**Hand-over note: visit to the fruit research stations**

A group of fruit research stations wants a tracked picking robot: a humanoid torso with two arms and a head on two rubber tracks, with a fruit bin on its back. Their scientists will use it to compare picking methods in working orchards. We build small lots of field robots, 20 of these a year. There will be no moulds or press tools, and two fitters do the final assembly.

**Picking**
- Fruit up to 80 mm across. 2 kg in each hand, 20 kg in the bin.
- Reach fruit 1.4 m up and 0.4 m ahead of the tracks. The fruit must not spill as the robot rises.
- Stations bring their own hands: ISO 9409-1-50-4-M6 at each wrist.
- The bin is theirs: 440 x 500 mm over the rim, 368 x 428 mm at the base, 350 mm high. One person swaps it without tools.

**Getting about**
- Lanes are 1.2 m wide, with wires at 1.4 m. It must pass both with the bin on.
- 3.5 km/h between trees, on soft soil and slopes to 5 degrees.
- Stones and hoses 60 mm high must pass between the tracks.
- The trailer ramp takes 250 kg, fruit included.

**Supply and weather**
- 48 V, to suit their chargers. Charged overnight without opening the machine.
- Dust and rain: IP54 for everything electrical.

**People**
- Students walk beside it. They need a stop within reach on either side, and one on the radio control.
- Nothing may drop when power goes.
- It appears at open days, so it should read as a figure, in wine red and grey, with its machinery mostly covered.

**Design reasoning**

## What the orchard asks of the body

The hardest point is fruit 1.4 m up and 0.4 m ahead of the tracks. An arm of 839 mm from shoulder to grip suits the lane. With the shoulders low enough for the wires, at 795 mm, they stand 280 mm behind the front of the tracks. The hand then gets to 795 + √(839² − 680²) = 1,286 mm, which is too low. The body has to rise, and moving forward helps as much.

The load cases are:
- a full bin with the torso upright
- the worst forward lean with a full bin
- 2 kg at full stretch
- a 5 degree slope at about 204 kg

## Rising without spilling

| Choice | Taken | Set aside, and why |
|---|---|---|
| Lift | Two pitch joints that fold against each other | Column: 114 mm of stroke would just reach 1.4 m, but it moves nothing forward, so the two joints' margin would take 347 mm. Single hinge: tips the bin by as much as it turns |
| Track motors | Inside each belt's loop | In the hull: the tub is 378 mm wide inside and a battery pack is 340 mm long |
| Large joints | Built round a strain-wave reducer, with one shared rear half | A separate rear half per size: more kinds of part for five joints |
| Covers | Printed shells | Moulded shells: no tools at 20 a year |

The lower link is 250 mm long and lies at 23 degrees when parked. Turning it by 60 degrees, with the upper joint turning back by 60, lifts the shoulders to 945 mm and brings them 200 mm forward. The hand then reaches 945 + √(839² − 480²) = 1,633 mm at the required distance, and the bin keeps its angle.

Three pairs of 8 mm plates nest in one another, with 11 mm between neighbours. Each pitch has its reducer on one side and a 40 mm bearing on the other. That bearing is bonded where its stub leaves it, so an error in the welded width puts no load on it. A yaw joint above turns the torso.

## What each axis must hold

Both waist pitches use a size 40 reducer. Its circular spline is the output, which makes the ratio 161. The motor gives 3.4 N m × 161 × 0.7 efficiency = 383 N m. Arm weights below are estimates.

| Axis | Needs, N m | Rated / peak, N m |
|---|---|---|
| Lower waist | 661, worst lean, full bin (estimate) | 382 / 841 |
| Waist yaw | (105 bin + 2 × 47 arms) × sin 5° = 17, torso upright; at most 199 × sin 70° = 187 in the worst lean on level ground | 143 / 333 |
| Shoulder pitch | 30 arm + 2 × 9.81 × 0.839 = 47 | 143 / 333 |
| Shoulder roll | 47 × sin 60° = 41 | 52 / 120 |
| Elbow, arm yaw | 10 + 2 × 9.81 × 0.539 = 21 | 52 / 120, 28 / 54 |
| Wrists | 1.7 + 2 × 9.81 × 0.239 = 6.4 | 7.7 / 19 |
| Each track, slope alone | 204 × 9.81 × sin 5° × 0.0955 / 2 = 8 | 80 / 200 |

The upper waist has the same joint, but in the worst lean the load lies 250 × cos 83° = 30 mm further from it; its torque has still to be worked out against peak and brake. That lean is above the rated torque of the lower waist and the yaw, so it may only be passed through. With fruit aboard, the controller keeps the torso upright. The waist brake holds 5 × 161 = 805 N m.

The lean also loads the chassis. The reducer acts on one fork, whose two M8 screws stand 90 mm apart: 661 / 0.09 = 7.3 kN each. Two box tubes under the floor carry this to the hull sides.

## Tracks that leave room for the hull

Each belt runs over a front idler, three road wheels, a rear idler and a raised pair of 20-tooth sprocket discs. At 204 kg, two contact strips of 150 by about 767 mm give roughly 9 kPa. At rated torque each belt pulls 80 / 0.0955 = 838 N, against 87 N for the slope; what soft soil and turning take has still to be worked out.

The sprocket turns at 720 degrees a second: 2 × 20 × 30 mm = 1.2 m/s, or 4.3 km/h. Two screws push the rear axle back to tension the belt. Three M10 bolts from outside hold each track unit to bosses on the hull, so the tub wall stays unpierced there.

## Hands and bin

The grippers are bought, with 90 mm between open pads. At 50 N a jaw and a friction of 0.5, they hold 2 × 50 × 0.5 = 50 N against 20 N of fruit.

The wrist flange is 16 mm thick. At 12 mm, the heads of its own screws would leave the pilot recess only 3 mm deep; now it has 7 mm, for the spigot of a station's own hand. The dowel is bonded into the gripper and comes off with it, so nothing stands out of the flange. The gripper's body is 58 mm long: with 4 mm more, the hand would strike the far cradle arm as the elbow bends. A longer hand needs joint limits of its own.

The bin stands in a tray on two arms welded to the torso. Two stops behind it are 40 mm high: horns of 300 mm there would make one person raise 21 kg to shoulder height. The horns stand in front of the bin instead, out of the hands' way, and carry it when the torso leans forward. A hook with a star knob on each horn holds the rim down. Backward, a full bin is held by its weight: it tips at atan(202 / 175) = 49 degrees, and stands at 9, so it tips once the torso leans back 40, or 35 on a 5 degree slope. Fruit can roll out sooner, so with a load the torso stays upright.

## Making twenty a year

| Pieces | Material | Process, and what it asks |
|---|---|---|
| Hull, waist and torso plates | 6061-T6 | Laser-cut, welded; reducer and stub seats faced 1 mm deep after welding |
| Torso channel, link hood, tray | 5052-H32 | Laser-cut and bent; inside radii of one to two thicknesses |
| Joint housings, caps, flanges | 6061-T6 | Turned, then drilled in jigs |
| Axles, rotor shafts, sprockets | C45 | Turned; sprockets laser-cut and broached |
| Wrist brackets | 6061-T6 | Milled, 10 mm walls |
| Covers, head, neck yoke | PA12 | Nylon powder printing; 3 mm shell walls, posts down to the screws |
| Tie bars, bosses, cross members | 6061-T6 | Sawn from stock |

Belts, gear motors, reducers, frameless motors, brakes, bearings, batteries and electrical units are bought. So are ten complete small actuators for arm yaw, wrists and neck.

## Power, stopping and cables

Two 48 V, 20 Ah packs lie low in a gasketed tub. A charge socket, key isolator and brake release sit on its rear panel.

A stop button stands behind each shoulder, about 850 mm up, and the radio has its own stop channel. The buttons turn with the torso, and at 90 degrees both lie on one side: the hull needs its own on each side, on posts high enough to reach while walking and clear of the turning arms and bin. The parked hands swing round some 480 mm up, over nearly all of the chassis, so the place of these posts, or a limit to the turn, has to be worked out. Any of them makes the drives ramp down. Half a second later the contactors open and every brake closes.

A 9 mm loom passes through the hollow waist joints, whose tubes have 13 mm bores. It twists there without stretching. Plug couplings lie outside the joints, so no cap is opened to change an arm.

## Building and servicing

1. Weld and machine the frames, and build the nine large and medium joints on the bench.
2. Fit the hull's electrics, then bolt on the finished track units.
3. Set the waist on two dowels and screw it on from below.
4. Lower the torso onto its column, then add head, shells and arms.
5. Fit packs, lid and bin last.

With the rear idler forward, a belt comes off without opening its track unit. For the two fitters, the weights of track unit, waist and torso must be added up to choose a hoist.

## Check against the brief

| Target | Verdict |
|---|---|
| 1.4 m up, 0.4 m ahead | Met: 1.63 m |
| 80 mm fruit | Met: 90 mm opening |
| 2 kg a hand | Arm axes within rated torque by estimate; to be tested |
| 20 kg in the bin | Torso upright only; to be tested |
| No spilling | Bin angle held by the two pitches; to be tested |
| Bin swap, wrist flange | No tools, two hand knobs, and 21 kg raised 40 mm over the stops; one person lifting a full bin off those is to be tested. Flange: ISO bolt circle and pilot diameter, a recess 7 mm deep and no standing dowel; the fit of the stations' hands is to be tested |
| 1.2 m lane, 1.4 m wires | Met when parked low: 1,018 mm and 1,213 mm |
| 3.5 km/h | 4.3 km/h by gearing, only crouched and facing forward; soft soil to be tested |
| 5° slope | Estimated to tip at 12° with torso upright; to be tested |
| 60 mm obstacles | Met on hard ground: 78 mm under the cross members, 62 mm under the bolt heads beside the belts; the inner track plates hang lower, but stand only 2 mm past the belts. On soft soil not shown: if the belts sink over 2 mm, those bolts must sit higher; over 18 mm, the cross members too |
| 250 kg on the ramp | Budget 160 kg; the pieces add up nearer 184 kg, so about 204 kg with fruit; to be weighed. The ramp's angle must be asked for: near the estimated 12° of tipping, it needs a longer ramp or another posture |
| 48 V, overnight charge | 40 Ah / 15 A = 2.7 h at the socket's limit, plus the final taper; the current and end voltage of their chargers are still to be asked |
| IP54 | Tub sealed, armour open; drive housings lack a seal at the bearing plate, and need an O-ring or sealant there; bought gear motors, small actuators, grippers, camera and rear-panel devices have no rating stated yet; to be tested |
| Stops, no dropping | Stop on either side missed while the torso is turned: buttons both sides only while facing forward. Radio, brakes on every joint; to be tested |
| Figure in red and grey | Met: shells on head, torso, waist and arms; wrists and tracks stay bare |

**Weak spots still open**
- Leaning fully forward with a load, or stopping hard while raised, can tip the robot. It therefore creeps at 0.3 m/s when raised or turned. A tilt switch on the torso must also trip the stop before a lean tips it, with a held override for the way back; its angle has to be worked out, for the trailer ramp too, and must leave room for run-on: the two pitches, at 30 degrees a second each, can add 30 degrees in the half second before the brakes close. If no angle does, they must turn slower.
- The shoulder shells pass the torso by an estimated 0.7 mm at full roll. Printing can use that up: the shell must be cut back or the roll end sooner.
- Changing packs means undoing 16 lid screws and 8 long ones.
- The cross members' weld zones need a stress and fatigue sum, then a load test, in the worst lean.

## A robot that can still tip

The model that follows has neither the tilt switch with its override nor the hull's own stop buttons. Both hold up its release.

design.py (build123d, millimetres) builds the pieces and their assembly, and ends with product, the parts list, where each made piece names the folder of its shop programs. Its other words: bodies: what moves as one, the first standing still; joins: how the copies of a body hold; joints: a tree, each at 0 in the pose drawn; couples: gears, screws, belts and cables; rolls: how it runs on the floor; cables: drawn only; order: each copy with the way it comes from, and how far; show: about six seconds of the product at work; along: threaded on before the wire is fixed; carries: the load of its use; yearly: how many are made in a year; spec: the ratings, loads, sizes and flows of such a product; drives: what moves each axis; tools: tool points with their payload. Part 1 of 5:

FILE: design.py
"""Tracked humanoid picking robot: two rubber tracks, a folding and turning waist, two seven-axis arms, a head and a bin.

x runs across (+x is the robot's left), y toward its rear, z up."""

import math
from collections import namedtuple
from dataclasses import dataclass, replace
from functools import cache

from build123d import *


# ---------------------------------------------------------------- fits and fasteners
SLIP = 0.05  # play of a pilot or a bonded seat, on the diameter
SEAT = 0.01  # k6 bearing seat, over the bearing's bore
BOND = 0.02  # H7 seat of a bonded outer ring, over the ring
ROTOR_FLOAT, FORK_FLOAT = 0.2, 0.5  # room behind a rotor's rear bearing and a fork's far one: each outer ring is bonded where its shaft leaves it
PRESS = 0.025  # N7 seat of a wheel bearing's outer ring, which turns under the load; still tight when the wheel is 40 K warmer
FLAT = 0.7  # depth of the flat that drives a hub
LEAD = 0.5  # lead-in chamfer
FACING = 1  # every seat of a reducer or a stub is sunk this deep after welding, in one set-up with its bore
PITCH = {3: 0.5, 4: 0.7, 5: 0.8, 6: 1.0, 8: 1.25, 10: 1.5, 25: 1.5}
CLEAR = {3: 3.4, 4: 4.5, 5: 5.5, 6: 6.6, 8: 9.0, 10: 11.0}
CAP_HEAD = {3: 5.5, 4: 7.0, 5: 8.5, 6: 10.0, 8: 13.0}
BUTTON_HEAD = {3: (5.7, 1.65), 4: (7.6, 2.2), 6: (10.5, 3.3)}
SEALING_WASHER = (4.5, 7, 1)  # M4
CLOCK_PIN, CHEEK_PIN, TOOL_PIN, FOOT_PIN = (3, 8), (5, 12), (6, 12), (8, 20)  # dowels in H7 holes: diameter and length
HEXAGON = {8: (13, 5.3), 10: (16, 6.4)}
BEARINGS = {6700: (10, 15, 4), 6802: (15, 24, 5), 6803: (17, 26, 5), 6805: (25, 37, 7), 6808: (40, 52, 7), 6204: (20, 47, 14), 6206: (30, 62, 16)}
PLATE = 8  # frames and links
WALL = 3  # printed shells
SEAM = 2  # between two shells
RELIEF = 3  # height of a shell's beads and ribs; its panels and grooves have half of it
GROMMET_HOLE, GROMMET_BORE = 20, 14  # where a cable passes a plate

# ---------------------------------------------------------------- tracks; places are (y, z)
TRACK_X, BELT_W, BELT_T, TREAD_H, TREAD_PITCH, TREADS = 305, 150, 8, 7, 60, 36
LUG_X, LUG_W, LUG_H, LUG_PITCH = 59, 18, 12, 30  # two rows of drive lugs inside the belt, four of each in mesh
WHEEL_D, WHEEL_W, HUB_W, AXLE_D, SLEEVE_D = 140, 98, 32, 20, 25  # the rims guide the lugs, with 1 of play
SPOKES, SPOKE_W, SPOKE_SPAN, SPOKE_FILLET = 5, 6, (60, 128), 10.5
REAR_SLEEVE, CLAMP_WASHER = (28, 6), (10.5, 28, 4)  # clamp the plate across the rear axle's slot: the sleeve's diameter and floor; DIN 6340 M10
AXLE_Z = WHEEL_D / 2 + BELT_T + TREAD_H
IDLER_Y, WHEEL_STEP = 20, 170  # three road wheels follow the front idler
SPROCKET, TEETH, DISC_T, SHAFT_D = (450, 322), 20, 12, 30
SPROCKET_R = round(TEETH * LUG_PITCH / math.tau - BELT_T / 2, 1)
PULLER_HOLES = ((0, 30), (0, -30))  # in a sprocket disc
FRAME_W, FRAME_T = 142, 6  # room between a track's two plates, and their thickness
REAR_AXLE_L = FRAME_W - 2 * REAR_SLEEVE[1]
FRAME_NOSE, FRAME_TAIL, FRAME_GAP = 62, 22, 30  # radii of a plate's ends, and the room between its edges and the free spans of the belt
GEARBOX_W, GEARBOX_HUB, WORM_DROP, MOTOR_TILT = 104, 112, 63, 12  # size 63 worm gear motor inside the loop
GEARBOX_FEET = ((-52, -90), (52, -90))
CAP_PILOT, CAP_CIRCLE, SHIM_T, END_FLOAT = 72, 88, 2.5, 0.5  # sprocket bearing housing; nothing bears endwise on its bearing
KEY_W, KEY_H, KEY_L, KEY_SUNK, KEYWAY_TO = 8, 7, 136, 4, 18.3  # DIN 6885 B 8 x 7: square ends bear on the whole of each disc
KEYSEAT = (KEY_W - 0.02, KEY_L + KEY_W)  # P9
TIES, TIE_TUBE = ((275, 145), (560, 250), (650, 150)), (22, 5)  # where a track is bolted to the chassis, from outside
TENSION_X, TENSION_Y, TENSION_BAR, TENSION_BOLTS, TENSION_SCREW = 60, 645, (20, 50), (-15, 15), 160
TENSION_FACE = TENSION_Y - TENSION_BAR[0] / 2  # the lock nuts bear on it
TENSION_TRAVEL = (-55, 10)  # of the rear idler: forward until the lugs pass over wheels and plate, back to take up wear

# ---------------------------------------------------------------- chassis
HULL_X, HULL_FRONT, HULL_REAR, FLOOR_Z, BULKHEAD_Y, TUB_Z = 197, 152, 865, 116, 348, 210
WELD_ROOM = 10  # kept free for the fillet before the bulkhead; the units stand 8 or more from every wall
TRACK_SPACER = (40, TRACK_X - FRAME_W / 2 - FRAME_T - HULL_X)  # diameter and length
GEARBOX_POST = (18, 8, (FRAME_W - GEARBOX_W) / 2)  # diameter, screw, length
CROSS_MEMBER, CROSS_Y, CROSS_L = (50, 30, 3), (214, 304), 2 * HULL_X - 14  # box tubes under the waist
CROSS_X = 158  # a screw and nut near each end of a tube take the peel off its seams
CROSS_BOLTS = [(side * CROSS_X, y) for side in (1, -1) for y in CROSS_Y]
BAY_Y = sum(CROSS_Y) / 2
TUB_X, RAIL, LID_T = HULL_X - PLATE, 12, 2  # end walls and side rails give the gasket a land of one width
GASKET_T, LID_GAP, LID_SPACER_D = 3, 2, 7  # spacer rings stop the foam at a third of squeeze
LID_SCREWS_X, LID_SCREWS_Y = (-165, -55, 55, 165), (430, 520, 610, 700, 790)
LID_FRONT_X, LID_KEEPER = LID_SCREWS_X[::3], (20, 4, 110)  # under the waist the lid's edge slides below an angle: leg, wall, length
LID_SCREWS = [(x, BULKHEAD_Y + RAIL / 2) for x in LID_FRONT_X] + [(x, HULL_REAR - RAIL / 2) for x in LID_SCREWS_X]
LID_SCREWS += [(side * (TUB_X - RAIL / 2), y) for side in (1, -1) for y in LID_SCREWS_Y]
MOTOR_GLAND, BUS_GLAND, GLAND_D = (385, 178), (-36, 150), 25  # (y, z) in the sides and (x, z) in the bulkhead
PANEL, PANEL_LAP, PANEL_Z = (360, 78, 4), 8, 161  # thin panel over a window in the rear wall
PANEL_HOLE, PANEL_NOTCH = 22.3, (3.2, 13)  # IEC 60947-5-1: 22 mm devices, with the notch that keeps them from turning
PANEL_SEAL, SEAL_GAP = (22, 30, 1.5), 1.2  # the gasket under a device's head, and what its nut squeezes it to
PANEL_X = {"Antenna": -152, "Isolator": -82, "Brake release": 114, "Charge socket": 152}
ISOLATOR, STUD, STUD_PITCH = (56, 56, 50), (8, 15), 28  # the isolator's body behind the panel; its M8 studs and the contactors'
PACK, PACK_Y, PACK_WELL = (340, 120, 90), (574, 698), 140  # two battery packs: the rear one lifts out, then the front one slides into its place
PACK_HOLES, PACK_SUNK = [(x, y) for x in (-161, 161) for y in (-42, 42)], 7
Unit = namedtuple("Unit", "size at holes thread")
SWITCH_Y = 804  # middle of the bay behind the packs
TUB_UNITS = {
    "Track controller": Unit((140, 140, 25), [(111, 438)], [(-55, -55), (55, -55), (-55, 55), (55, 55)], 4),
    "Brake chopper": Unit((36, 116, 44), [(-28, 450)], [(0, -45), (0, 45)], 4),
    "Safety relay": Unit((100, 124, 26), [(-113, 438)], [(0, -50), (0, 50)], 4),
    "Radio receiver": Unit((28, 56, 18), [(15, 408)], [(0, -18), (0, 18)], 4),
    "Pack combiner": Unit((60, 80, 28), [(-151, SWITCH_Y)], [(0, -30), (0, 30)], 4),
    "Logic fuse": Unit((20, 32, 30), [(-104, 780)], [(0, -10), (0, 10)], 4),
    "Precharge resistor": Unit((28, 28, 15), [(-66, 780)], [(-9, -9), (9, 9)], 4),
    "Main fuse": Unit((30, 76, 28), [(127, SWITCH_Y)], [(0, -28), (0, 28)], 4),
    "Bus fuse": Unit((30, 76, 28), [(166, SWITCH_Y)], [(0, -28), (0, 28)], 4),
}
CONTACTOR, CONTACTOR_FOOT, CONTACTOR_X, CONTACTOR_HOLES = (58, 58), (66, 81, 8), (-9, 65), ((0, -34), (0, 34))  # EV200 pattern, 73 over its studs
POWER_BOARD, POWER_BOARD_AT, POWER_BOARD_H, BOARD_T, STANDOFF_H = (124, 70), (-113, 455), 40, 1.6, 7  # it stands over the safety relay
POWER_SOCKETS = {"battery": (-52, 14), "relay": (-52, -12), "contactor": (-38, -16), "radio": (38, -18), "release": (38, 14), "bus": (52, -11), "controller": (52, 13)}
POWER_BOARD_HOLES = [(x * (POWER_BOARD[0] / 2 - 5), y * (POWER_BOARD[1] / 2 - 5)) for x in (-1, 1) for y in (-1, 1)]

# ---------------------------------------------------------------- waist
PIVOT, LINK_L, LINK_RISE = (255, 228), 250, 23
KNEE_ON_LINK = (LINK_L * math.cos(math.radians(LINK_RISE)), LINK_L * math.sin(math.radians(LINK_RISE)))
KNEE = (PIVOT[0] + KNEE_ON_LINK[0], PIVOT[1] + KNEE_ON_LINK[1])
FORK_X, LINK_X, THIGH_X = 84, 103, 122  # inner faces of the three nested pairs of plates
DRUM_R, DRUM_W, DRUM_T, DRUM_WRAP, DRUM_SLOT_X = 92, 196, 2, 165, 42  # round housing over the lower joint
DRUM_SCREW_Z = (140, 190)
FOOT_T, FOOT_X = 12, 70  # the waist stands on two dowels, and is screwed to the cross members from below
FOOT_BOLTS, FOOT_DOWELS = [(side * FOOT_X, y) for side in (1, -1) for y in CROSS_Y], [(side * FOOT_X, BAY_Y) for side in (1, -1)]
HOOD_LIP, HOOD_RISE, HOOD_FALL, HOOD_T, HOOD_BEND, HOOD_FRONT, HOOD_BACK = (-48, 106), 48, 17, 5, 10, 180, 185
WAIST_COVER_SCREWS = [(side * x, s) for side in (1, -1) for x, s in ((66, 58), (84, 160))]
STUB_PILOT, STUB_CIRCLE, STUB_D = 54, 68, 80  # the far bearing of each waist pitch goes in on its stub, through the outer plate
CHEEK_X, CHEEK_SCREWS = 146, ((-12, 86), (42, 67))
THIGH_COVER_X, THIGH_COVER_SCREWS = 153, ((-115, 83), (-80, 163))
SKIRT_SCREWS = ((-230, 280), (-180, 265))
LINK_WAY, THIGH_WAY = (122, 38), (-120, 179)  # cable holes in the plates
BRIDGE_Z, BRIDGE_T, BRIDGE_D = 640, 10, 150
COLUMN_D, COLUMN_PILOT = 112, 86
BRACE_FOOT, BRACE_TILT, BRACE_H, BRACE_T = (408, 520), 45, 130, 6

# ---------------------------------------------------------------- torso; its origin is the middle of the shoulder line
TORSO = (0, 215, 795)
CHANNEL_X, CHANNEL_W, CHANNEL_T, CHANNEL_BEND, CHANNEL_FLOOR, CHANNEL_TOP = 293, 160, 6, 9, -79, 40
CHANNEL_Y = CHANNEL_W / 2 + CHANNEL_T
YAW_SEAT = (176, 148, PLATE)  # doubler under the floor, which the waist yaw's screws clamp
RIB_X, RIB_TOP, RIB_T, RIB_RIM = 78, 24, 6, 24  # a rib each side of the waist yaw brings the bin's moment from the flanges to that seat
SPLIT_Z, SPLIT_SLOPE = -24, 6  # the seam between the grey covers and the red chest
TOP_SCREWS = ((-88, -1, 10), (88, -1, 10), (-95, 1, 20), (95, 1, 20))  # (x, front or rear flange, z)
END_SCREWS = ((210, 1, 8), (262, 1, 8), (282, -1, 10))
POD_SCREWS = ((190, -1, 22), (240, -1, 22))
CHEST_SCREWS = ((110, 0), (235, -42), (235, 42))
WING_SCREWS = ((-98, -35), (-98, 35))
TORSO_UNITS = {
    "Computer": Unit((130, 86, 42), [(0, -12)], [(-50, 0), (50, 0)], 4),  # on the rear flange
    "Bus hub": Unit((40, 100, 22), [(140, 0)], [(0, -36), (0, 36)], 4),
    "Tilt sensor": Unit((36, 56, 16), [(-145, 0)], [(0, -18), (0, 18)], 4),
}
CHANNEL_WAY = (100, -40)  # a cable hole in each flange
CHANNEL_DRAINS = [(side * x, y) for side in (1, -1) for x, y in ((100, -42), (100, 42), (276, -42), (276, 42))]
STOP_AT, STOP_T = (236, 195, 26), 6  # a stop button behind each shoulder
# Sections (y, z) of the barrel-shaped back, from the front edge over the crown to the rear edge
BACK_MIDDLE = ((-140, -60), (-149, 0), (-143, 37), (-119, 73), (-85, 101), (-25, 119), (45, 122), (115, 109), (159, 67), (171, -25))
BACK_SEAM = ((-116, -60), (-118, 0), (-112, 30), (-94, 61), (-60, 87), (-15, 101), (45, 105), (110, 94), (150, 57), (161, -25))
BACK_END = ((-106, -60), (-107, 0), (-103, 30), (-89, 62), (-55, 88), (-10, 101), (30, 100), (73, 83), (101, 47), (110, -25))
BACK_SPLIT = ((145, -160), (187, 180))  # the slanted seam between the top cover and an end cover, in plan
SEAM_BEAD = 8  # width of the raised bead along that seam, which leads rain past it
END_BAND, CATCH_AT, CATCH = 38, (178, -32), (20, 32, 5)  # an end cover's band beside that seam, and the U-shaped catch on it: width, length, rim

# ---------------------------------------------------------------- bin and cradle
BIN_FOOT, BIN_TILT, BIN_H, BIN_LOAD = (0, 686, 813), 9, 350, 20
BIN_TOP, BIN_BOTTOM, BIN_RIM, BIN_WALL = (416, 476), (368, 428), 12, 2
TRAY_T, TRAY_LIP, TRAY_FLARE, CRADLE_X = 3, 45, 60, 120
BIN_PLAY, HEEL_H, HORN_H, HORN_W, HOOK_T, HOOK_LIFT = 3, 40, 300, 26, 4, 16  # low stops behind the bin, tall horns before it, and a hook on each horn holds its rim down
HOOK_SCREW = (BIN_TOP[1] / 2 + BIN_RIM, HORN_H - 22)

# ---------------------------------------------------------------- neck and head
NECK_X, NECK_Z = 15, -10  # middle of the pitch actuator, on the torso's front flange
HEAD = (0, -58, 793)  # where the head hangs on its yaw actuator
YOKE_T, YOKE_W = 10, 48
HEAD_FRAME_X, HEAD_FRAME_Y, HEAD_FRAME_T, HEAD_SCREWS, CAMERA_Z = 52, 39, 4, ((-8, -26), (8, -26)), -25

# ---------------------------------------------------------------- arms; x outward, y along the arm, z along the roll axis
ARM_DROOP, ELBOW_BEND = 20, 35
UPPER_ARM, FOREARM = 300, 300
FORK_GAP, FORK_BACK, BLOCK_T = 104, 66, 10  # between a fork's cheeks; roll axis to the pitch flange; cross blocks
FORK_SCREWS, BLOCK_SCREWS, FOREARM_SCREWS, GUARD_SCREWS = (-14, 0, 14), (-30, 30), (-20, 20), (-14, 14)
FORK_DOWELS, BLOCK_DOWELS, FOREARM_DOWELS, FORK_W = (-38, 38), (-20, 20), (-9, 9), 94  # two dowels locate each cheek and carry its torque
CHEEK_T, CHEEK_GAP, BLOCK_W, FOREARM_W = 6, 78, 80, 66
GUSSET_X, GUSSET_L = (BLOCK_W / 2 + 4, 130), 100  # inside a shoulder shell a cross web and two gussets brace its posts
BRACKET_T, BRACKET_AXIS = 4, 48  # the neck's, of sheet
WRIST_T, WRIST_AXIS, WRIST_FILLET = 10, 54, 4  # the wrists', milled: they bear the 400 N that a shoulder can push with
TOOL_D, TOOL_T, TOOL_CIRCLE, TOOL_PILOT = 63, 16, 50, 31.5  # ISO 9409-1-50-4-M6
TOOL_RECESS, TOOL_SEAT = 7, 4.5  # depth of the pilot recess, which clears the heads of the flange's own screws; what these clamp
DOWEL_OUT, TOOL_DOWEL = 7, (0, TOOL_CIRCLE / 2)  # the dowel is bonded that deep into the gripper
GRIPPER_L, JAW_X, JAW_TRAVEL, FINGER_L, FINGER_W, PAD_T, PINION_R = 58, 56, 45, 78, 24, 3, 5


@dataclass(frozen=True)
class Actuator:
    """A bought hollow-shaft servo actuator: its rear face stands on z = 0, its output face at z = length, and its socket on the side toward -x."""

    name: str
    d: float
    length: float
    case_circle: float
    case_screw: int
    case_turn: float
    output_circle: float
    pilot: float
    bore: float
    rated: float
    peak: float
    speed: float


SMALL = Actuator("Small actuator", 66, 53, 54, 3, 45, 30, 16, 12, 7.7, 19, 360)
STRONG = Actuator("Arm yaw actuator", 80, 70, 68, 4, 0, 40, 20, 15, 28, 54, 240)
SOCKET_OUT, SOCKET_Z = 3.5, (1.5, 11)  # an actuator's socket: its middle beyond the case, and its ends


@dataclass(frozen=True)
class Drive:
    """A joint built from parts round a strain-wave reducer, its inside. z = 0 is the reducer's mounting face; the output looks to +z."""

    name: str
    d: float  # the reducer's outer ring: diameter, length, spigot, bolt circle, screws
    ring: float
    spigot: float
    circle: float
    screw: int
    output_d: float  # circular spline: diameter, height over the ring, bolt circle, pitch diameter
    output: float
    output_circle: float
    spline: float
    flange: float  # output flange: thickness and pilot
    pilot: float
    stator: tuple  # frameless motor: outside, air gap, rotor bore, stack, end turns
    bearing: int
    bore: float  # of the rotor shaft
    tube: tuple  # cable tube: diameter, bore, rear bearing
    brake: tuple  # diameter, length, bolt circle
    body: float  # housing behind its flange
    seal: float  # the O-ring's bore
    cap: tuple  # bolt circle, screw, screw length
    lips: tuple  # lip seals (shaft, seat, width): cable tube in the cap, rotor shaft in the housing, its nose in the output flange
    board: tuple  # diameter, bore, x of the servo drive
    counts: tuple  # screws in the outer ring and in the output
    lengths: tuple  # of the outer ring's screws and of its two keepers
    rated: float
    peak: float

    @property
    def face(self):
        return self.output + self.flange

    @property
    def port_z(self):
        return self.levels.board - BOARD_T - (3 if self is MEDIUM else 4.5)

    @property
    def rear(self):
        """The size whose rear half it has."""
        return LARGE if self is WAIST else self

    @property
    def levels(self):
        """z of the front wall's back, the stator stack, the bearing plate's two faces, the brake's back, the board and the cap's back."""
        width, (stack, turns) = BEARINGS[self.bearing][2], self.stator[3:]
        wall = -self.ring - width - 1
        stator = wall - turns - 2
        plate = stator - stack - turns - 2
        brake = plate - width - 2
        board = brake - self.brake[1] - STANDOFF_H
        return Levels(wall, stator, plate, brake, brake - self.brake[1], board, board - 17)


Levels = namedtuple("Levels", "wall stator plate brake back board end")
Lips = namedtuple("Lips", "tube shaft nose")
LARGE = Drive("Large", 142, 26, 118, 132, 5, 110, 14, 100, 81, 10, 40, (115, 70, 48, 25, 5), 6805, 20, (16, 13, 6802), (84, 18, 72), 134, 106, (124, 4, 25),
              Lips((15, 21, 3), (25, 35, 4), (22, 28, 4)), (104, 16, -26), (12, 16), (45, 30), 143, 333)
MEDIUM = Drive("Medium", 90, 16, 75, 84, 3, 70, 9, 62, 51, 4, 25, (68, 40, 26, 11, 3), 6803, 12, (11, 8, 6700), (60, 13, 52), 90, 75, (83, 3, 50),
               Lips((10, 14, 3), (17, 25, 3), (14, 20, 3)), (74, 12, -20), (12, 16), (30, 20), 52, 120)
# Both waist pitches put a size 40 reducer and a slower winding in front of the large joint's rear half
WAIST = replace(LARGE, name="Waist", d=170, ring=34, spigot=143, circle=158, screw=6, output_d=134, output_circle=122, spline=102, flange=5,
                counts=(12, 12), lengths=(55, 40), rated=382, peak=841)
REAR_HALF = ("bearing plate", "cap", "brake", "brake disc", "motor encoder", "output encoder")
RATIO, CORD, FACE_GROOVE = 160, 1.5, (2, 1.15)  # an O-ring in a bolted face: the groove's width and depth
PORT_D, PORT_TURN, BUSH_L = 12, 60, 6.5  # the cap's cable hole passes a limb coupling; its bush is split
MOTOR_D, BUS_D, DROP_D, LIMB_D, LEAD_D, WIRE_D = 14, 9, 6, 5, 4, 3  # cables and looms
BUS_COUPLING, LIMB_COUPLING = (19, 50), (11, 36)  # in-line plug pairs: diameter and length
SOCKET_R, PLUG_NOTCH, TAIL_R = 28, 22, 25  # the large board's socket, with a notch for its plug; the holes that the medium board's lead is soldered in
SERVO, BRAKE_PLUG = (20, 30, 10), (0, -27)  # the drive module on the joint board, and where the brake's lead lands under the board
GAP_PAD = (18, 28, 2)  # squeezed between the drive and the cap, which is its heat sink
RING_FACE, RING_BACK, OUTPUT_RING, MOTOR_RING = 5.6, 3.5, 29, (30, 44.5)  # the encoder rings behind the brake, 0.5 from their sensors, and their diameters
POLE_PAIRS, MOTOR_POLES, OUTPUT_POLES = 32, (2, 4), (1.28, 3.6)  # iC-MU200 and iC-MU: width of a master pole, and master track to nonius track
PIN_HOLE, MOTOR_HOLE, PIN_PITCH, PIN_ROW = 1.8, 2.15, 6, -7.5  # the drive's power pins and the motor's 1.5 mm2 leads

SHOULDER_X = CHANNEL_X + FACING + LARGE.face + FORK_BACK
ARM_BLOCK_Y = (UPPER_ARM - STRONG.length) / 2  # roll or elbow axis to the yaw actuator
WRIST_BLOCK_Y = FOREARM - WRIST_AXIS - SMALL.length
TOOL_Y = FOREARM + WRIST_AXIS + SMALL.length
RING_Z = FORK_GAP / 2 - MEDIUM.face  # a medium joint's mounting face, from the middle of its fork
YAW_Z, COLUMN_Z = CHANNEL_FLOOR - FACING, BRIDGE_Z + BRIDGE_T - FACING  # the seats of the waist yaw, in the torso, and of its column
COLUMN_H = TORSO[2] + YAW_Z - LARGE.face - COLUMN_Z

# ================================================================ sketches and features
X, Y, Z = Vector(1, 0, 0), Vector(0, 1, 0), Vector(0, 0, 1)
ON, UNDER = (Align.CENTER, Align.CENTER, Align.MIN), (Align.CENTER, Align.CENTER, Align.MAX)
Flange = namedtuple("Flange", "at way width angle radius sketch")  # its sketch runs along +y from the end of the bend


def at(origin, z=Z, x=None):
    """A place with that origin and those axes."""
    return Location(Plane(origin, x_dir=x or (Y if abs(Vector(z).X) > 0.9 else X), z_dir=z))


def polar(r, degrees):
    return r * math.cos(math.radians(degrees)), r * math.sin(math.radians(degrees))


def ring_of(circle, count, start=0, z=0, down=False):
    """Places on a bolt circle."""
    return [at((*polar(circle / 2, start + k * 360 / count), z), -Z if down else Z) for k in range(count)]


def spots(points, z=0, down=False):
    return [at((x, y, z), -Z if down else Z) for x, y in points]


def section(*corners):
    """Half the section of a round piece, from corners (diameter, z) or (diameter, z, chamfer)."""
    points, edge = [Vector(c[0] / 2, 0, c[1]) for c in corners], []
    for k, (corner, p) in enumerate(zip(corners, points)):
        beside = points[k - 1], points[(k + 1) % len(points)]
        edge += [p + (q - p).normalized() * corner[2] for q in beside] if len(corner) > 2 else [p]
    return Face(Wire.make_polygon(edge))


def tube_section(inside, outside, z0, z1):
    return section((inside, z0), (outside, z0), (outside, z1), (inside, z1))


def closed(corners):
    """The face inside corners that are single points or arcs (start, middle, end), joined by lines."""
    edges = []
    for this, following in zip(corners, corners[1:] + corners[:1]):
        if len(this) > 1:
            edges.append(Edge.make_three_point_arc(*this))
        if (following[0] - this[-1]).length > 1e-6:
            edges.append(Edge.make_line(this[-1], following[0]))
    face = Face(Wire(edges))
    return face if face.normal_at().Z > 0 else -face


def outline(*corners):
    """A polygon from corners (x, y) or (x, y, radius)."""
    points, parts = [Vector(*c[:2]) for c in corners], []
    for k, (corner, p) in enumerate(zip(corners, points)):
        if len(corner) < 3:
            parts.append([p])
            continue
        a, b = (points[k - 1] - p).normalized(), (points[(k + 1) % len(points)] - p).normalized()
        half = math.radians(a.get_angle(b)) / 2
        reach, depth = corner[2] / math.tan(half), corner[2] / math.sin(half) - corner[2]
        parts.append([p + a * reach, p + (a + b).normalized() * depth, p + b * reach])
    return closed(parts)


def headings(circles):
    """The directions, in degrees, in which a band that runs anticlockwise round circles (x, y, r) leaves each of them."""
    pairs = zip(circles, circles[1:] + circles[:1])
    return [math.degrees(math.atan2(b[1] - a[1], b[0] - a[0]) + math.asin((a[2] - b[2]) / math.dist(a[:2], b[:2]))) for a, b in pairs]


def wrap(*circles):
    """The face inside that band; r = 0 is a sharp corner, and a negative r a hollow one."""
    ways, parts = headings(circles), []
    for k, (x, y, r) in enumerate(circles):
        turn = (ways[k] - ways[k - 1]) % 360 - (360 if r < 0 else 0)
        parts.append([Vector(x, y) + Vector(*polar(r, ways[k - 1] + f * turn - 90)) for f in ((0, 0.5, 1) if r else (0,))])
    return closed(parts)


def mirrored(corners):
    """A symmetric outline from the corners of its +x half."""
    return [*corners, *((-c[0], *c[1:]) for c in reversed(corners) if c[0])]


def prism(face, plane, start, end, mode=Mode.ADD):
    extrude(plane.offset(start) * face, end - start, dir=plane.z_dir, mode=mode)


def drill(places, d, depth):
    """Plain holes, against each place's z."""
    with Locations(*places):
        Cylinder(d / 2, depth, align=UNDER, mode=Mode.SUBTRACT)


def tap(places, d, depth):
    """Blind threads, with the tap drill's run-on."""
    drill(places, d, depth)
    drill(places, d - PITCH[d], depth + 2.5 * PITCH[d])


def ream(places, pin):
    """Blind holes for half of a dowel and the reamer's lead, which end in the drill's point."""
    d, depth = pin[0], pin[1] / 2 + 1.5
    drill(places, d, depth)
    with Locations(*(place * Pos(Z=-depth) for place in places)):
        Cone(0, d / 2, 0.3 * d, align=UNDER, mode=Mode.SUBTRACT)


def lead_in(places, d):
    """A chamfer at the mouth of a fitted bore."""
    with Locations(*places):
        Cone(d / 2, d / 2 + LEAD, LEAD, align=UNDER, mode=Mode.SUBTRACT)


def counterbore(places, screw, depth, through):
    drill(places, CLEAR[screw], through)
    drill(places, CAP_HEAD[screw] + 1, depth)


def fold(base, thickness, flanges):
    """Sheet metal: the base lies on z = 0, and each flange is bent up from it."""
    prism(base, Plane.XY, 0, thickness)
    for flange in flanges:
        way = Vector(*flange.way)
        root = Plane(flange.at, x_dir=way.cross(Z), z_dir=Z)
        axis, half = Axis(root.origin + Z * (thickness + flange.radius), root.x_dir), flange.width / 2
        edge = Face(Wire.make_polygon([(-half, 0, 0), (half, 0, 0), (half, 0, thickness), (-half, 0, thickness)]))
        revolve(root * edge, axis, flange.angle)
        if flange.sketch:
            add((root * Solid.extrude(flange.sketch, Z * thickness)).rotate(axis, flange.angle))


@cache
def armour(corners, radius):
    """A faceted body that stands a radius beyond its corners, with every edge rounded."""
    with BuildPart() as body:
        ConvexPolyhedron(corners)
        offset(amount=radius, kind=Kind.ARC)
    return body.part


def paired(*corners):
    return tuple((side * x, y, z) for x, y, z in corners for side in (1, -1))


def shell(outside, room, seats, post=8):
    """A printed shell, with a post down to each seat and a well in it for an M4 screw."""
    add(outside)
    add(room.cut(*(seat * Solid.make_cylinder(post, 160) for seat in seats)), mode=Mode.SUBTRACT)
    drill([seat * Pos(Z=160) for seat in seats], 10, 160 - WALL)
    drill([seat * Pos(Z=WALL) for seat in seats], CLEAR[4], WALL)


def other_hand(part):
    with BuildPart() as opposite:
        add(part)
        mirror(about=Plane.YZ, mode=Mode.REPLACE)
    return opposite.part


# ================================================================ standard parts
def shank(d, length):
    revolve(section((0, 0), (d, 0), (d, -length, 0.12 * d), (0, -length)), Axis.Z)


def hexagon(across, z0, z1, mode=Mode.ADD):
    prism(outline(*(polar(across / math.sqrt(3), 60 * k) for k in range(6))), Plane.XY, z0, z1, mode)


def make_cap_screw(d, length):
    with BuildPart() as screw:
        shank(d, length)
        revolve(section((0, 0), (CAP_HEAD[d], 0), (CAP_HEAD[d], d, 0.1 * d), (0, d)), Axis.Z)
        hexagon(0.8 * d, 0.45 * d, d, Mode.SUBTRACT)
    return screw.part


def make_button_screw(d, length):
    across, high = BUTTON_HEAD[d]
    with BuildPart() as screw:
        shank(d, length)
        revolve(section((0, 0), (across, 0), (across, 0.15 * high), (0.85 * across, 0.55 * high), (0.8 * d, high), (0, high)), Axis.Z)
        hexagon(0.62 * d, 0.4 * high, high, Mode.SUBTRACT)
    return screw.part


def make_bolt(d, length):
    with BuildPart() as bolt:
        shank(d, length)
        hexagon(HEXAGON[d][0], 0, HEXAGON[d][1])
    return bolt.part


def make_lock_nut():
    with BuildPart() as nut:
        hexagon(HEXAGON[8][0], 0, 6.8)
        drill(spots([(0, 0)], 6.8), 8, 6.8)
    return nut.part


def make_standoff(height):
    with BuildPart() as standoff:
        shank(3, 5)
        hexagon(5.5, 0, height)
        drill(spots([(0, 0)], height), 3, 5.5)
    return standoff.part


def make_insert():
    with BuildPart() as insert:
        revolve(tube_section(4, 5, -6, 0), Axis.Z)
    return insert.part


def make_bearing_ring(number, outer):
    bore, outside, width = BEARINGS[number]
    race, ball = bore + 0.32 * (outside - bore), 0.15 * (outside - bore)
    way = lambda d: [(d, width), (d, width / 2 + ball), (d + 2 * ball, width / 2), (d, width / 2 - ball), (d, 0)]
    with BuildPart() as ring:
        if outer:
            revolve(section((outside, 0, 0.3), (outside, width, 0.3), *way(race + 0.4)), Axis.Z)
        else:
            revolve(section((bore, 0), (bore, width), *way(race)), Axis.Z)
    return ring.part


def make_o_ring(bore):
    with BuildPart() as ring:
        Torus((bore + CORD) / 2, CORD / 2)
    return ring.part


def make_lip_seal(shaft, seat, width):
    """Its lip looks to +z, and is drawn as moulded, a little under the shaft."""
    with BuildPart() as seal:
        revolve(section((shaft + 1, 0), (seat + 0.1, 0), (seat + 0.1, width), (shaft + 1, width), (shaft - 0.3, width - 1)), Axis.Z)
    return seal.part


def make_gland(bore):
    with BuildPart() as gland:
        revolve(section((0, -8), (GLAND_D, -8, 1), (GLAND_D, 0), (24, 0), (24, 8), (29, 8), (29, 23), (21, 29), (0, 29)), Axis.Z)
        hexagon(29, 0, 5)
        drill(spots([(0, 0)], 29), bore, 37)
        drill(spots([(0, 0)], -8, down=True), 20, 22)
    return gland.part


def make_grommet(grip):
    """Pushed from +z into a plate that stands on z = 0, until its barb springs out behind."""
    barb, lip = GROMMET_HOLE + 1.6, GROMMET_HOLE + 5
    with BuildPart() as grommet:
        revolve(section(
            (GROMMET_BORE, -2, LEAD), (GROMMET_HOLE - 1, -2), (barb, 0), (GROMMET_HOLE, 0), (GROMMET_HOLE, grip), (lip, grip), (lip, grip + 2, 1.5),
            (GROMMET_BORE, grip + 2, LEAD)), Axis.Z)
    return grommet.part


def make_ring(inside, outside, length):
    with BuildPart() as ring:
        revolve(tube_section(inside, outside, 0, length), Axis.Z)
    return ring.part


def make_dowel(d, length):
    with BuildPart() as pin:
        revolve(section((0, 0), (d, 0, 0.1 * d), (d, length, 0.1 * d), (0, length)), Axis.Z)
    return pin.part


def make_coupling(d, length, cable):
    """A keyed plug in its socket, with a locking ring, about its middle."""
    half = ((cable, length / 2), (d - 3, length / 2, 1), (d - 1.5, length / 4), (d - 1.5, length / 8), (d, length / 8, LEAD))
    with BuildPart() as coupling:
        revolve(section(*half, *((c[0], -c[1], *c[2:]) for c in reversed(half))), Axis.Z)
    return coupling.part


def make_star_knob():
    with BuildPart() as knob:
        shank(6, HOOK_T + PLATE)
        revolve(section((0, 0), (14, 0), (14, 9), (32, 11), (32, 20, 2), (0, 20)), Axis.Z)
        drill(ring_of(38, 6, 0, 20), 12, 12)
    return knob.part


def make_unit(unit):
    """A boxed electrical unit, screwed on from under its plate."""
    with BuildPart() as box:
        Box(*unit.size, align=ON)
        fillet(box.edges().filter_by(Axis.Z), 4)
        chamfer(box.edges().group_by(Axis.Z)[-1], 1.5)
        drill(spots(unit.holes, down=True), unit.thread, 11)
    return box.part


# ================================================================ joints built from parts
def ring_holes(size, z=0):
    return ring_of(size.circle, size.counts[0], 0, z)


def keeper_holes(size, z=0):
    """Two sunk screws that keep the reducer on its housing until the joint is mounted."""
    return ring_of(size.circle, 2, 180 / size.counts[0], z)


def output_holes(size, z):
    return ring_of(size.output_circle, size.counts[1], 180 / size.counts[1], z)


def cap_holes(size, z):
    return ring_of(size.cap[0], 4, 45, z, down=True)


def brake_holes(size, z):
    return ring_of(size.brake[2], 3, 60, z, down=True)


def board_holes(size, z):
    return ring_of(size.brake[2], 3, 0, z, down=True)


def servo_pins(size):
    """The drive's supply, then its three phases."""
    return [(size.board[2] + PIN_ROW, k * PIN_PITCH) for k in (2, -2, 1, 0, -1)]


def lead_holes(size):
    """Where the motor's three leads pass the bearing plate and land on the board."""
    return [(-size.brake[0] / 2 - 2.5, y) for _, y in servo_pins(size)[2:]]


def tail_holes():
    """(x, diameter) of the holes for a medium joint's lead, in a row behind the cap's port: the two power cores outside, six thin ones between."""
    return [(-10, MOTOR_HOLE), *((2.5 * (k - 2.5), 0.8) for k in range(6)), (10, MOTOR_HOLE)]


def sensor_r(poles):
    """A nonius sensor stands halfway between its ring's two tracks."""
    return POLE_PAIRS * poles[0] / math.pi - poles[1] / 2


def face_grooves(size):
    """For the O-rings that close the reducer, in the housing and in the output flange: inside, outside, z of the floor and of the face."""
    width, depth = FACE_GROOVE
    return [(bore, bore + 2 * width, z + sunk, z) for bore, z, sunk in ((size.spigot, -size.ring, -depth), (size.spline + 2, size.output, depth))]


def plate_pin(size):
    """The dowel that takes the brake's torque from the bearing plate, also while the cap is off."""
    return size.cap[0] / 2, 0


def flange_pin(size):
    """The dowel that keeps the output flange, and with it the encoder's zero, on the reducer."""
    return size.output_circle / 2, 0


def cap_flange(size):
    """The large cap is held by a flange; the medium one, which carries a journal, through its whole wall."""
    return size.levels.brake - size.levels.end if size is MEDIUM else 8


def port_place(size, out):
    """The cap's cable hole, that far out from its inner wall."""
    return at((*polar(size.seal / 2 + 1.2 + out, PORT_TURN), size.port_z), (*polar(1, PORT_TURN), 0), Z)


def hub_d(size):
    return BEARINGS[size.bearing][0] - 1


def rotor_flats(size):
    """From z to z: under the wave generator and under the brake disc."""
    return (-4, size.output - 2), (size.levels.back - 3, size.levels.brake - 1)


def flat(size, play, z0, z1, mode):
    """What a flat takes off the rotor shaft, or adds to a hub's bore."""
    x = hub_d(size) / 2 - FLAT + play
    prism(outline((x, -4.2), (x + 1.5, -4.2), (x + 1.5, 4.2), (x, 4.2)), Plane.XY, z0, z1, mode)


def make_housing(size, grooved=True):
    """A lip seal in its front boss and an O-ring in its face keep the reducer's grease from motor and brake."""
    z, front, outside, stator, (_, seat, width) = size.levels, -size.ring, BEARINGS[size.bearing][1] + BOND, size.stator[0], size.lips.shaft
    skin = [(size.d, front - 4 * size.screw, LEAD), (size.body, front - 4 * size.screw)] if size.body < size.d else []
    boss = (outside - 4, front + 1), (seat, front + 1), (seat, front + 1 + width, 0.3), (seat + 6, front + 1 + width, LEAD), (seat + 6, front + 2)
    with BuildPart() as housing:
        revolve(section(
            *boss, (size.spigot - 2 - SLIP, front + 2, LEAD), (size.spigot - 2 - SLIP, front), (size.d, front, LEAD), *skin,
            (size.body, z.plate, LEAD), (stator + SLIP, z.plate, LEAD), (stator + SLIP, z.stator), (stator - 4, z.stator), (stator - 4, z.wall),
            (outside, z.wall, LEAD), (outside, front - 1), (outside - 4, front - 1)), Axis.Z)
        if grooved:
            revolve(tube_section(*face_grooves(size)[0]), Axis.Z, mode=Mode.SUBTRACT)
        tap(ring_holes(size, front) + keeper_holes(size, front), size.screw, 3 * size.screw)
        tap(cap_holes(size, z.plate), size.cap[1], 9.5)
        ream(spots([plate_pin(size)], z.plate, down=True), CLOCK_PIN)
    return housing.part


def make_bearing_plate(size):
    z, (_, outside, width), pilot, neck = size.levels, BEARINGS[size.bearing], size.stator[0], size.seal + 2.4 - SLIP
    floor = z.plate - width - ROTOR_FLOAT
    with BuildPart() as plate:
        revolve(section(
            (outside + BOND, z.plate + 1.5, LEAD), (pilot, z.plate + 1.5, LEAD), (pilot, z.plate), (size.body, z.plate, LEAD), (size.body, z.brake, LEAD),
            (neck, z.brake), (neck, z.brake - 2), (size.seal, z.brake - 2), (size.seal, z.brake - 4), (neck, z.brake - 4), (neck, z.brake - 6, LEAD),
            (size.seal - 5, z.brake - 6), (size.seal - 5, z.brake), (outside - 4, z.brake), (outside - 4, floor), (outside + BOND, floor)), Axis.Z)
        drill(cap_holes(size, z.brake), CLEAR[size.cap[1]], width + 2)
        drill(brake_holes(size, z.brake), 3, width + 4)
        drill(spots(lead_holes(size), z.brake, down=True), WIRE_D + 0.4, width + 4)
        drill(spots([plate_pin(size)], z.brake, down=True), CLOCK_PIN[0], width + 2)
    return plate.part


def tube_bearing_z(size):
    """The shoulder in the cap that the cable tube's bearing stands on, just clear of the lip seal."""
    return size.levels.end + 1.5 + size.lips.tube[2]


def cap_recess(size):
    """Round the boss: inside, outside, z of its floor and of the boss's top."""
    _, outside, width = BEARINGS[size.tube[2]]
    return outside + 4, size.seal + 2, size.levels.end + 4, tube_bearing_z(size) + width


def make_cap(size, recessed=True):
    """The boss on its floor holds the cable tube's seal and rear bearing."""
    z, inside, ledge = size.levels, size.seal + 2.4, size.levels.brake - cap_flange(size)
    (tube, outside, width), shoulder, seal = BEARINGS[size.tube[2]], tube_bearing_z(size), size.lips.tube[1]
    if size is LARGE:
        back = [(size.body, ledge, LEAD), (inside + 6, ledge), (inside + 6, z.end, 2), (tube + 2, z.end), (tube + 2, z.end + 1)]
    else:  # the journal runs in the far cheek of a fork
        journal, cheek = BEARINGS[6803][0] + SEAT, size.face - FORK_GAP
        back = [(size.body, z.end, LEAD), (19.6, z.end), (19.6, cheek), (journal, cheek), (journal, cheek - 6, LEAD), (tube + 1, cheek - 6, LEAD), (tube + 1, z.end + 1)]
    boss = (seal, z.end + 1), (seal, shoulder, 0.2), (outside + BOND, shoulder), (outside + BOND, shoulder + width, 0.3)
    with BuildPart() as cap:
        revolve(section((inside, z.brake, LEAD), (size.body, z.brake, LEAD), *back, *boss, (inside, shoulder + width)), Axis.Z)
        if recessed:
            revolve(tube_section(*cap_recess(size)), Axis.Z, mode=Mode.SUBTRACT)
        drill(cap_holes(size, ledge), CLEAR[size.cap[1]], cap_flange(size))
        drill([port_place(size, 7)], PORT_D, 9)
    return cap.part


def make_rotor_shaft(size, flats=True):
    z, (journal, outside, _), (seat, stack), (land, _, width) = size.levels, BEARINGS[size.bearing], size.stator[2:4], size.lips.nose
    hub, shoulder, nose, tail = hub_d(size) - SLIP, journal + 0.29 * (outside - journal), size.output - 2, z.back - 3
    with BuildPart() as shaft:
        revolve(section(
            (size.bore, nose + width), (land, nose + width, LEAD), (land, nose),
            (hub, nose, LEAD), (hub, -4), (journal + SEAT, -5.5), (journal + SEAT, z.wall), (shoulder, z.wall), (shoulder, z.stator + 2),
            (seat + 4, z.stator + 2), (seat + 4, z.stator), (seat - SLIP, z.stator), (seat - SLIP, z.stator - stack, LEAD), (shoulder, z.stator - stack),
            (shoulder, z.plate), (journal + SEAT, z.plate), (journal + SEAT, z.brake + 0.5), (hub, z.brake - 1), (hub, z.back - 1),
            (hub - 1, z.back - 1), (hub - 1, tail, 0.3), (size.bore, tail)), Axis.Z)
        for span in rotor_flats(size) if flats else ():
            flat(size, 0, *span, Mode.SUBTRACT)
    return shaft.part


def make_output_flange(size, grooved=True):
    """Its lip seal on the rotor shaft's nose keeps the grease out of the shaft's bore; the cable tube bottoms on its step."""
    inner, outer, back, (tube, _, _), (_, seat, width) = size.spline + 0.4 - SLIP, size.pilot - SLIP, size.output - 1.5, size.lips.tube, size.lips.nose
    with BuildPart() as flange:
        revolve(section(
            (seat, back, 0.3), (inner, back, LEAD), (inner, size.output), (size.output_d, size.output, LEAD), (size.output_d, size.face, LEAD), (outer, size.face),
            (outer, size.face + 3, LEAD), (size.tube[1], size.face + 3, 0.3), (size.tube[1], size.face + 2), (tube, size.face + 2), (tube, back + width, 0.3),
            (seat, back + width)), Axis.Z)
        if grooved:
            revolve(tube_section(*face_grooves(size)[1]), Axis.Z, mode=Mode.SUBTRACT)
        drill(output_holes(size, size.face), CLEAR[size.screw], size.flange)
        drill(spots([flange_pin(size)], size.face), CLOCK_PIN[0], size.flange)
    return flange.part


def make_cable_tube(size):
    """Carries the cables through the joint, and the output's angle back to the board. One turned journal takes the encoder ring, against its shoulder, and the cap's bearing."""
    (outside, bore, _), journal, front, rear = size.tube, size.lips.tube[0] - BOND, size.output - 2 + size.lips.nose[2], size.levels.back - RING_BACK
    with BuildPart() as tube:
        revolve(section(
            (bore, size.face + 2), (journal, size.face + 2, 0.3), (journal, front), (outside, front), (outside, rear), (journal, rear),
            (journal, size.levels.end + 1.5, LEAD), (bore, size.levels.end + 1.5)), Axis.Z)
    return tube.part


def make_tube_liner(size):
    """Keeps the twisting cable off the tube's and the cap's edges."""
    bore, end = size.tube[1], size.face - FORK_GAP - 6 if size is MEDIUM else size.levels.end - 2
    with BuildPart() as liner:
        revolve(tube_section(bore - 1.1, bore - 0.1, end, size.face + 3.5), Axis.Z)
    return liner.part


def make_flexspline(size):
    """The reducer's fixed part: hat-shaped flexspline and the crossed-roller bearing's outer ring."""
    back, race, mid = -size.ring, size.output_d + 0.4, 3 - size.ring / 2
    with BuildPart() as fixed:
        revolve(section(
            (size.spline - 2, back + 2), (size.spigot - 2, back + 2), (size.spigot - 2, back), (size.d, back, LEAD), (size.d, 0, 0.8), (size.spigot - SLIP, 0),
            (size.spigot - SLIP, 2.5, LEAD), (race, 2.5), (race, mid + 3), (race + 6, mid), (race, mid - 3), (race, back + 3.5), (size.spline, back + 3.5),
            (size.spline, size.output - 2), (size.spline - 2, size.output - 2)), Axis.Z)
        drill(ring_holes(size), CLEAR[size.screw], size.ring)
        counterbore(keeper_holes(size), size.screw, size.screw + 0.5, size.ring)
    return fixed.part


def make_circular_spline(size):
    """The reducer's output: circular spline and the bearing's inner ring."""
    back, race, mid = 4.5 - size.ring, size.output_d, 3 - size.ring / 2
    with BuildPart() as output:
        revolve(section(
            (size.spline + 0.4, back), (race, back), (race, mid - 2.9), (race + 5.8, mid), (race, mid + 2.9), (race, size.output, LEAD),
            (size.spline + 0.4, size.output)), Axis.Z)
        drill(output_holes(size, size.output), size.screw, size.output + 1)
        ream(spots([flange_pin(size)], size.output), CLOCK_PIN)
    return output.part


def make_wave_generator(size):
    hub, front = hub_d(size), size.output - 2
    with BuildPart() as generator:
        revolve(section((hub, -4), (hub + 8, -4), (hub + 8, 0), (size.spline - 2.4, 0, LEAD), (size.spline - 2.4, front, LEAD), (hub, front)), Axis.Z)
        flat(size, SLIP / 2, -4, front, Mode.ADD)
    return generator.part


def make_stator(size):
    (outside, gap, _, stack, turns), top = size.stator, size.levels.stator
    with BuildPart() as stator:
        revolve(tube_section(gap, outside, top - stack, top), Axis.Z)
        revolve(section((gap + 4, top + turns, 1.5), (outside - 7, top + turns, 1.5), (outside - 7, top - stack - turns, 1.5), (gap + 4, top - stack - turns, 1.5)), Axis.Z)
    return stator.part


def make_rotor(size):
    with BuildPart() as rotor:
        revolve(tube_section(size.stator[2], size.stator[1] - 1, size.levels.stator - size.stator[3], size.levels.stator), Axis.Z)
    return rotor.part


def make_brake(size):
    z, bore = size.levels, BEARINGS[size.bearing][0] + 6
    with BuildPart() as brake:
        revolve(tube_section(bore, size.brake[0], z.back, z.brake), Axis.Z)
        revolve(tube_section(bore, size.brake[2] - 7, z.brake - 5.2, z.brake - 1.8), Axis.Z, mode=Mode.SUBTRACT)
        drill(brake_holes(size, z.back), CLEAR[3], size.brake[1])
        drill(board_holes(size, z.back), 3, 6.5)
    return brake.part

def make_brake_disc(size):
    z, hub = size.levels, hub_d(size)
    with BuildPart() as disc:
        revolve(tube_section(hub, hub + 6, z.back - 1, z.brake - 1), Axis.Z)
        revolve(tube_section(hub + 6, size.brake[2] - 8, z.brake - 5, z.brake - 2), Axis.Z)
        flat(size, SLIP / 2, z.back - 1, z.brake - 1, Mode.ADD)
    return disc.part


def make_motor_encoder(size):
    """32 and 31 pole pairs, on tracks of 40.7 and 32.7 diameter."""
    back, hub, (inside, outside) = size.levels.back, hub_d(size) - 1, MOTOR_RING
    with BuildPart() as ring:
        revolve(section((hub, back - 1), (outside, back - 1), (outside, back - RING_FACE), (inside, back - RING_FACE), (inside, back - 3), (hub, back - 3)), Axis.Z)
    return ring.part


def make_output_encoder(size):
    """32 and 31 pole pairs, on tracks of 26.1 and 18.9 diameter."""
    with BuildPart() as ring:
        revolve(tube_section(size.lips.tube[0], OUTPUT_RING, size.levels.back - RING_FACE, size.levels.back - RING_BACK), Axis.Z)
    return ring.part


def make_joint_board(size):
    d, bore, _ = size.board
    with BuildPart() as board:
        with BuildSketch():
            Circle(d / 2)
            if size is LARGE:
                add(Rot(Z=-PORT_TURN - 90) * outline(*mirrored([(PLUG_NOTCH / 2, SOCKET_R, 2), (PLUG_NOTCH / 2, d)])), mode=Mode.SUBTRACT)
        extrude(amount=BOARD_T)
        drill(spots([(0, 0)], BOARD_T), bore, BOARD_T)
        drill(board_holes(size, 0), 3.2, BOARD_T)
        drill(spots(servo_pins(size), BOARD_T), PIN_HOLE, BOARD_T)
        drill(spots(lead_holes(size), BOARD_T), MOTOR_HOLE, BOARD_T)
        for x, hole in tail_holes() if size is MEDIUM else ():
            drill([Rot(Z=-PORT_TURN - 90) * Pos(x, TAIL_R, BOARD_T)], hole, BOARD_T)
    return board.part


def make_servo_drive():
    with BuildPart() as drive:
        Box(*SERVO, align=ON)
        chamfer(drive.edges().group_by(Axis.Z)[-1], 1)
    return drive.part


def make_gap_pad():
    with BuildPart() as pad:
        Box(*GAP_PAD, align=ON)
    return pad.part


def make_actuator_case(kind):
    front, socket = kind.length - 5, -kind.d / 2 - SOCKET_OUT
    with BuildPart() as case:
        revolve(section(
            (kind.bore, -2, LEAD), (kind.pilot - 0.2, -2, LEAD), (kind.pilot - 0.2, 0), (kind.d, 0, 1.5), (kind.d, 14), (kind.d - 2, 15), (kind.d - 2, front - 13), (kind.d, front - 12),
            (kind.d, front, 1.5), (kind.output_circle + 12.4, front), (kind.output_circle + 12.4, front - 10), (kind.bore, front - 10)), Axis.Z)
        prism(outline((socket - 4, -5, 2), (socket + 6, -5), (socket + 6, 5), (socket - 4, 5, 2)), Plane.XY, *SOCKET_Z)
        drill(ring_of(kind.case_circle, 4, kind.case_turn, down=True), kind.case_screw, 9)
    return case.part


def make_actuator_output(kind):
    with BuildPart() as output:
        revolve(section(
            (kind.bore, kind.length - 14.8), (kind.output_circle + 12, kind.length - 14.8), (kind.output_circle + 12, kind.length, LEAD),
            (kind.pilot - 0.2, kind.length), (kind.pilot - 0.2, kind.length + 2, LEAD), (kind.bore, kind.length + 2, LEAD)), Axis.Z)
        drill(ring_of(kind.output_circle, 4, 45, kind.length), 4, 9)
    return output.part


# ================================================================ tracks; sketches lie in (y, z), and a piece's z runs across the robot
def belt_circles(rear_y, beyond):
    """Front idler, rear idler and sprocket, each grown by that much."""
    return ((IDLER_Y, AXLE_Z, WHEEL_D / 2 + beyond), (rear_y, AXLE_Z, WHEEL_D / 2 + beyond), (*SPROCKET, SPROCKET_R + beyond))


def tensioned():
    """Where the rear idler stands when the belt's cord line is taut."""
    y = 780
    for _ in range(6):
        y += (TREADS * TREAD_PITCH - wrap(*belt_circles(y, BELT_T / 2)).outer_wire().length) / 1.8
    return round(y, 1)


REAR_Y = tensioned()
WHEELS_Y = [IDLER_Y + k * WHEEL_STEP for k in range(4)] + [REAR_Y]
GEARBOX = Pos(*SPROCKET) * Rot(Z=MOTOR_TILT)
GEARBOX_BOLTS = [tuple((GEARBOX * Pos(*foot)).position)[:2] for foot in GEARBOX_FEET]
TENSION_HOLES = [(TENSION_Y, AXLE_Z + z) for z in TENSION_BOLTS]


def along_belt(shift=0):
    """A place at each pitch of the belt, from the top of the sprocket: x along the cord line, z outward."""
    cord = wrap(*belt_circles(REAR_Y, BELT_T / 2)).outer_wire()
    top, places = cord.param_at_point((SPROCKET[0], SPROCKET[1] + SPROCKET_R + BELT_T / 2)), []
    for k in range(TREADS):
        u = (top + (k + shift) / TREADS) % 1
        places.append(at(cord.position_at(u), cord.tangent_at(u).cross(Z), cord.tangent_at(u)))
    return places


def make_track():
    """A stepped bar at each pitch, two slanted studs between the bars, and a pair of drive lugs under each of these."""
    edge, skin = BELT_W / 2 - 1, BELT_T / 2
    bar = outline((-1, -edge), (8, -edge), (8, -34), (1, -20), (1, 20), (8, 34), (8, edge), (-1, edge), (-1, 36), (-8, 22), (-8, -22), (-1, -36))
    studs = [outline((-10, side * 38), (-1, side * 36), (11, side * 58), (2, side * 62)) for side in (1, -1)]
    lug = Plane.XZ * outline((-8.5, 2 - skin), (8.5, 2 - skin), (5, -skin - LUG_H, 3), (-5, -skin - LUG_H, 3))
    bars = [Solid.extrude(Pos(Z=skin - 2) * bar, Z * (TREAD_H + 2))]
    lugs = [Solid.extrude(Pos(Y=side * LUG_X - LUG_W / 2) * lug, Y * LUG_W) for side in (1, -1)]
    studs = [Solid.extrude(Pos(Z=skin - 2) * stud, Z * (TREAD_H + 1)) for stud in studs]
    with BuildPart() as track:
        extrude(wrap(*belt_circles(REAR_Y, BELT_T)), BELT_W / 2, both=True)
        extrude(wrap(*belt_circles(REAR_Y, 0)), BELT_W / 2, both=True, mode=Mode.SUBTRACT)
        add([place * part for place in along_belt() for part in bars + lugs] + [place * part for place in along_belt(0.5) for part in studs + lugs])
    return track.part


def make_track_plate():
    """It stands well inside the belt; only its round nose follows the front idler."""
    edge = WHEEL_D / 2 - FRAME_GAP
    with BuildPart() as plate:
        with BuildSketch():
            add(wrap((IDLER_Y, AXLE_Z, edge), (WHEELS_Y[-2], AXLE_Z, edge), (REAR_Y + TENSION_TRAVEL[1], AXLE_Z, FRAME_TAIL), (*SPROCKET, SPROCKET_R - FRAME_GAP)))
            with Locations((IDLER_Y, AXLE_Z)):
                Circle(FRAME_NOSE)
            for window in (  # the first gives a hand the brake's lever, the last a spanner the tension screws and their lock nuts
                ((98, 72), (162, 72), (162, 112), (248, 112), (248, 228), (98, 145)),
                ((302, 112), (352, 112), (352, 286), (302, 258)),
                ((392, 70), (502, 70), (502, 112), (558, 112), (558, 70), (TENSION_FACE, 70, 3), (TENSION_FACE, 120), (622, 140), (622, 196), (560, 216), (420, 190), (420, 140), (392, 130)),
            ):
                add(outline(*(corner if len(corner) == 3 else (*corner, 10) for corner in window)), mode=Mode.SUBTRACT)
            with Locations((REAR_Y + sum(TENSION_TRAVEL) / 2, AXLE_Z)):
                SlotCenterToCenter(TENSION_TRAVEL[1] - TENSION_TRAVEL[0], CLEAR[10], mode=Mode.SUBTRACT)
        extrude(amount=FRAME_T)
        drill(spots([*((y, AXLE_Z) for y in WHEELS_Y[:-1]), *TIES], FRAME_T), CLEAR[10], FRAME_T)
        drill(spots(GEARBOX_BOLTS + TENSION_HOLES, FRAME_T), CLEAR[8], FRAME_T)
        drill(spots([SPROCKET], FRAME_T), CAP_PILOT, FRAME_T)
        drill(spots([MOTOR_GLAND], FRAME_T), GLAND_D + 11, FRAME_T)
        drill([Pos(*SPROCKET) * hole for hole in ring_of(CAP_CIRCLE, 4, 45, FRAME_T)], 6, FRAME_T)
    return plate.part
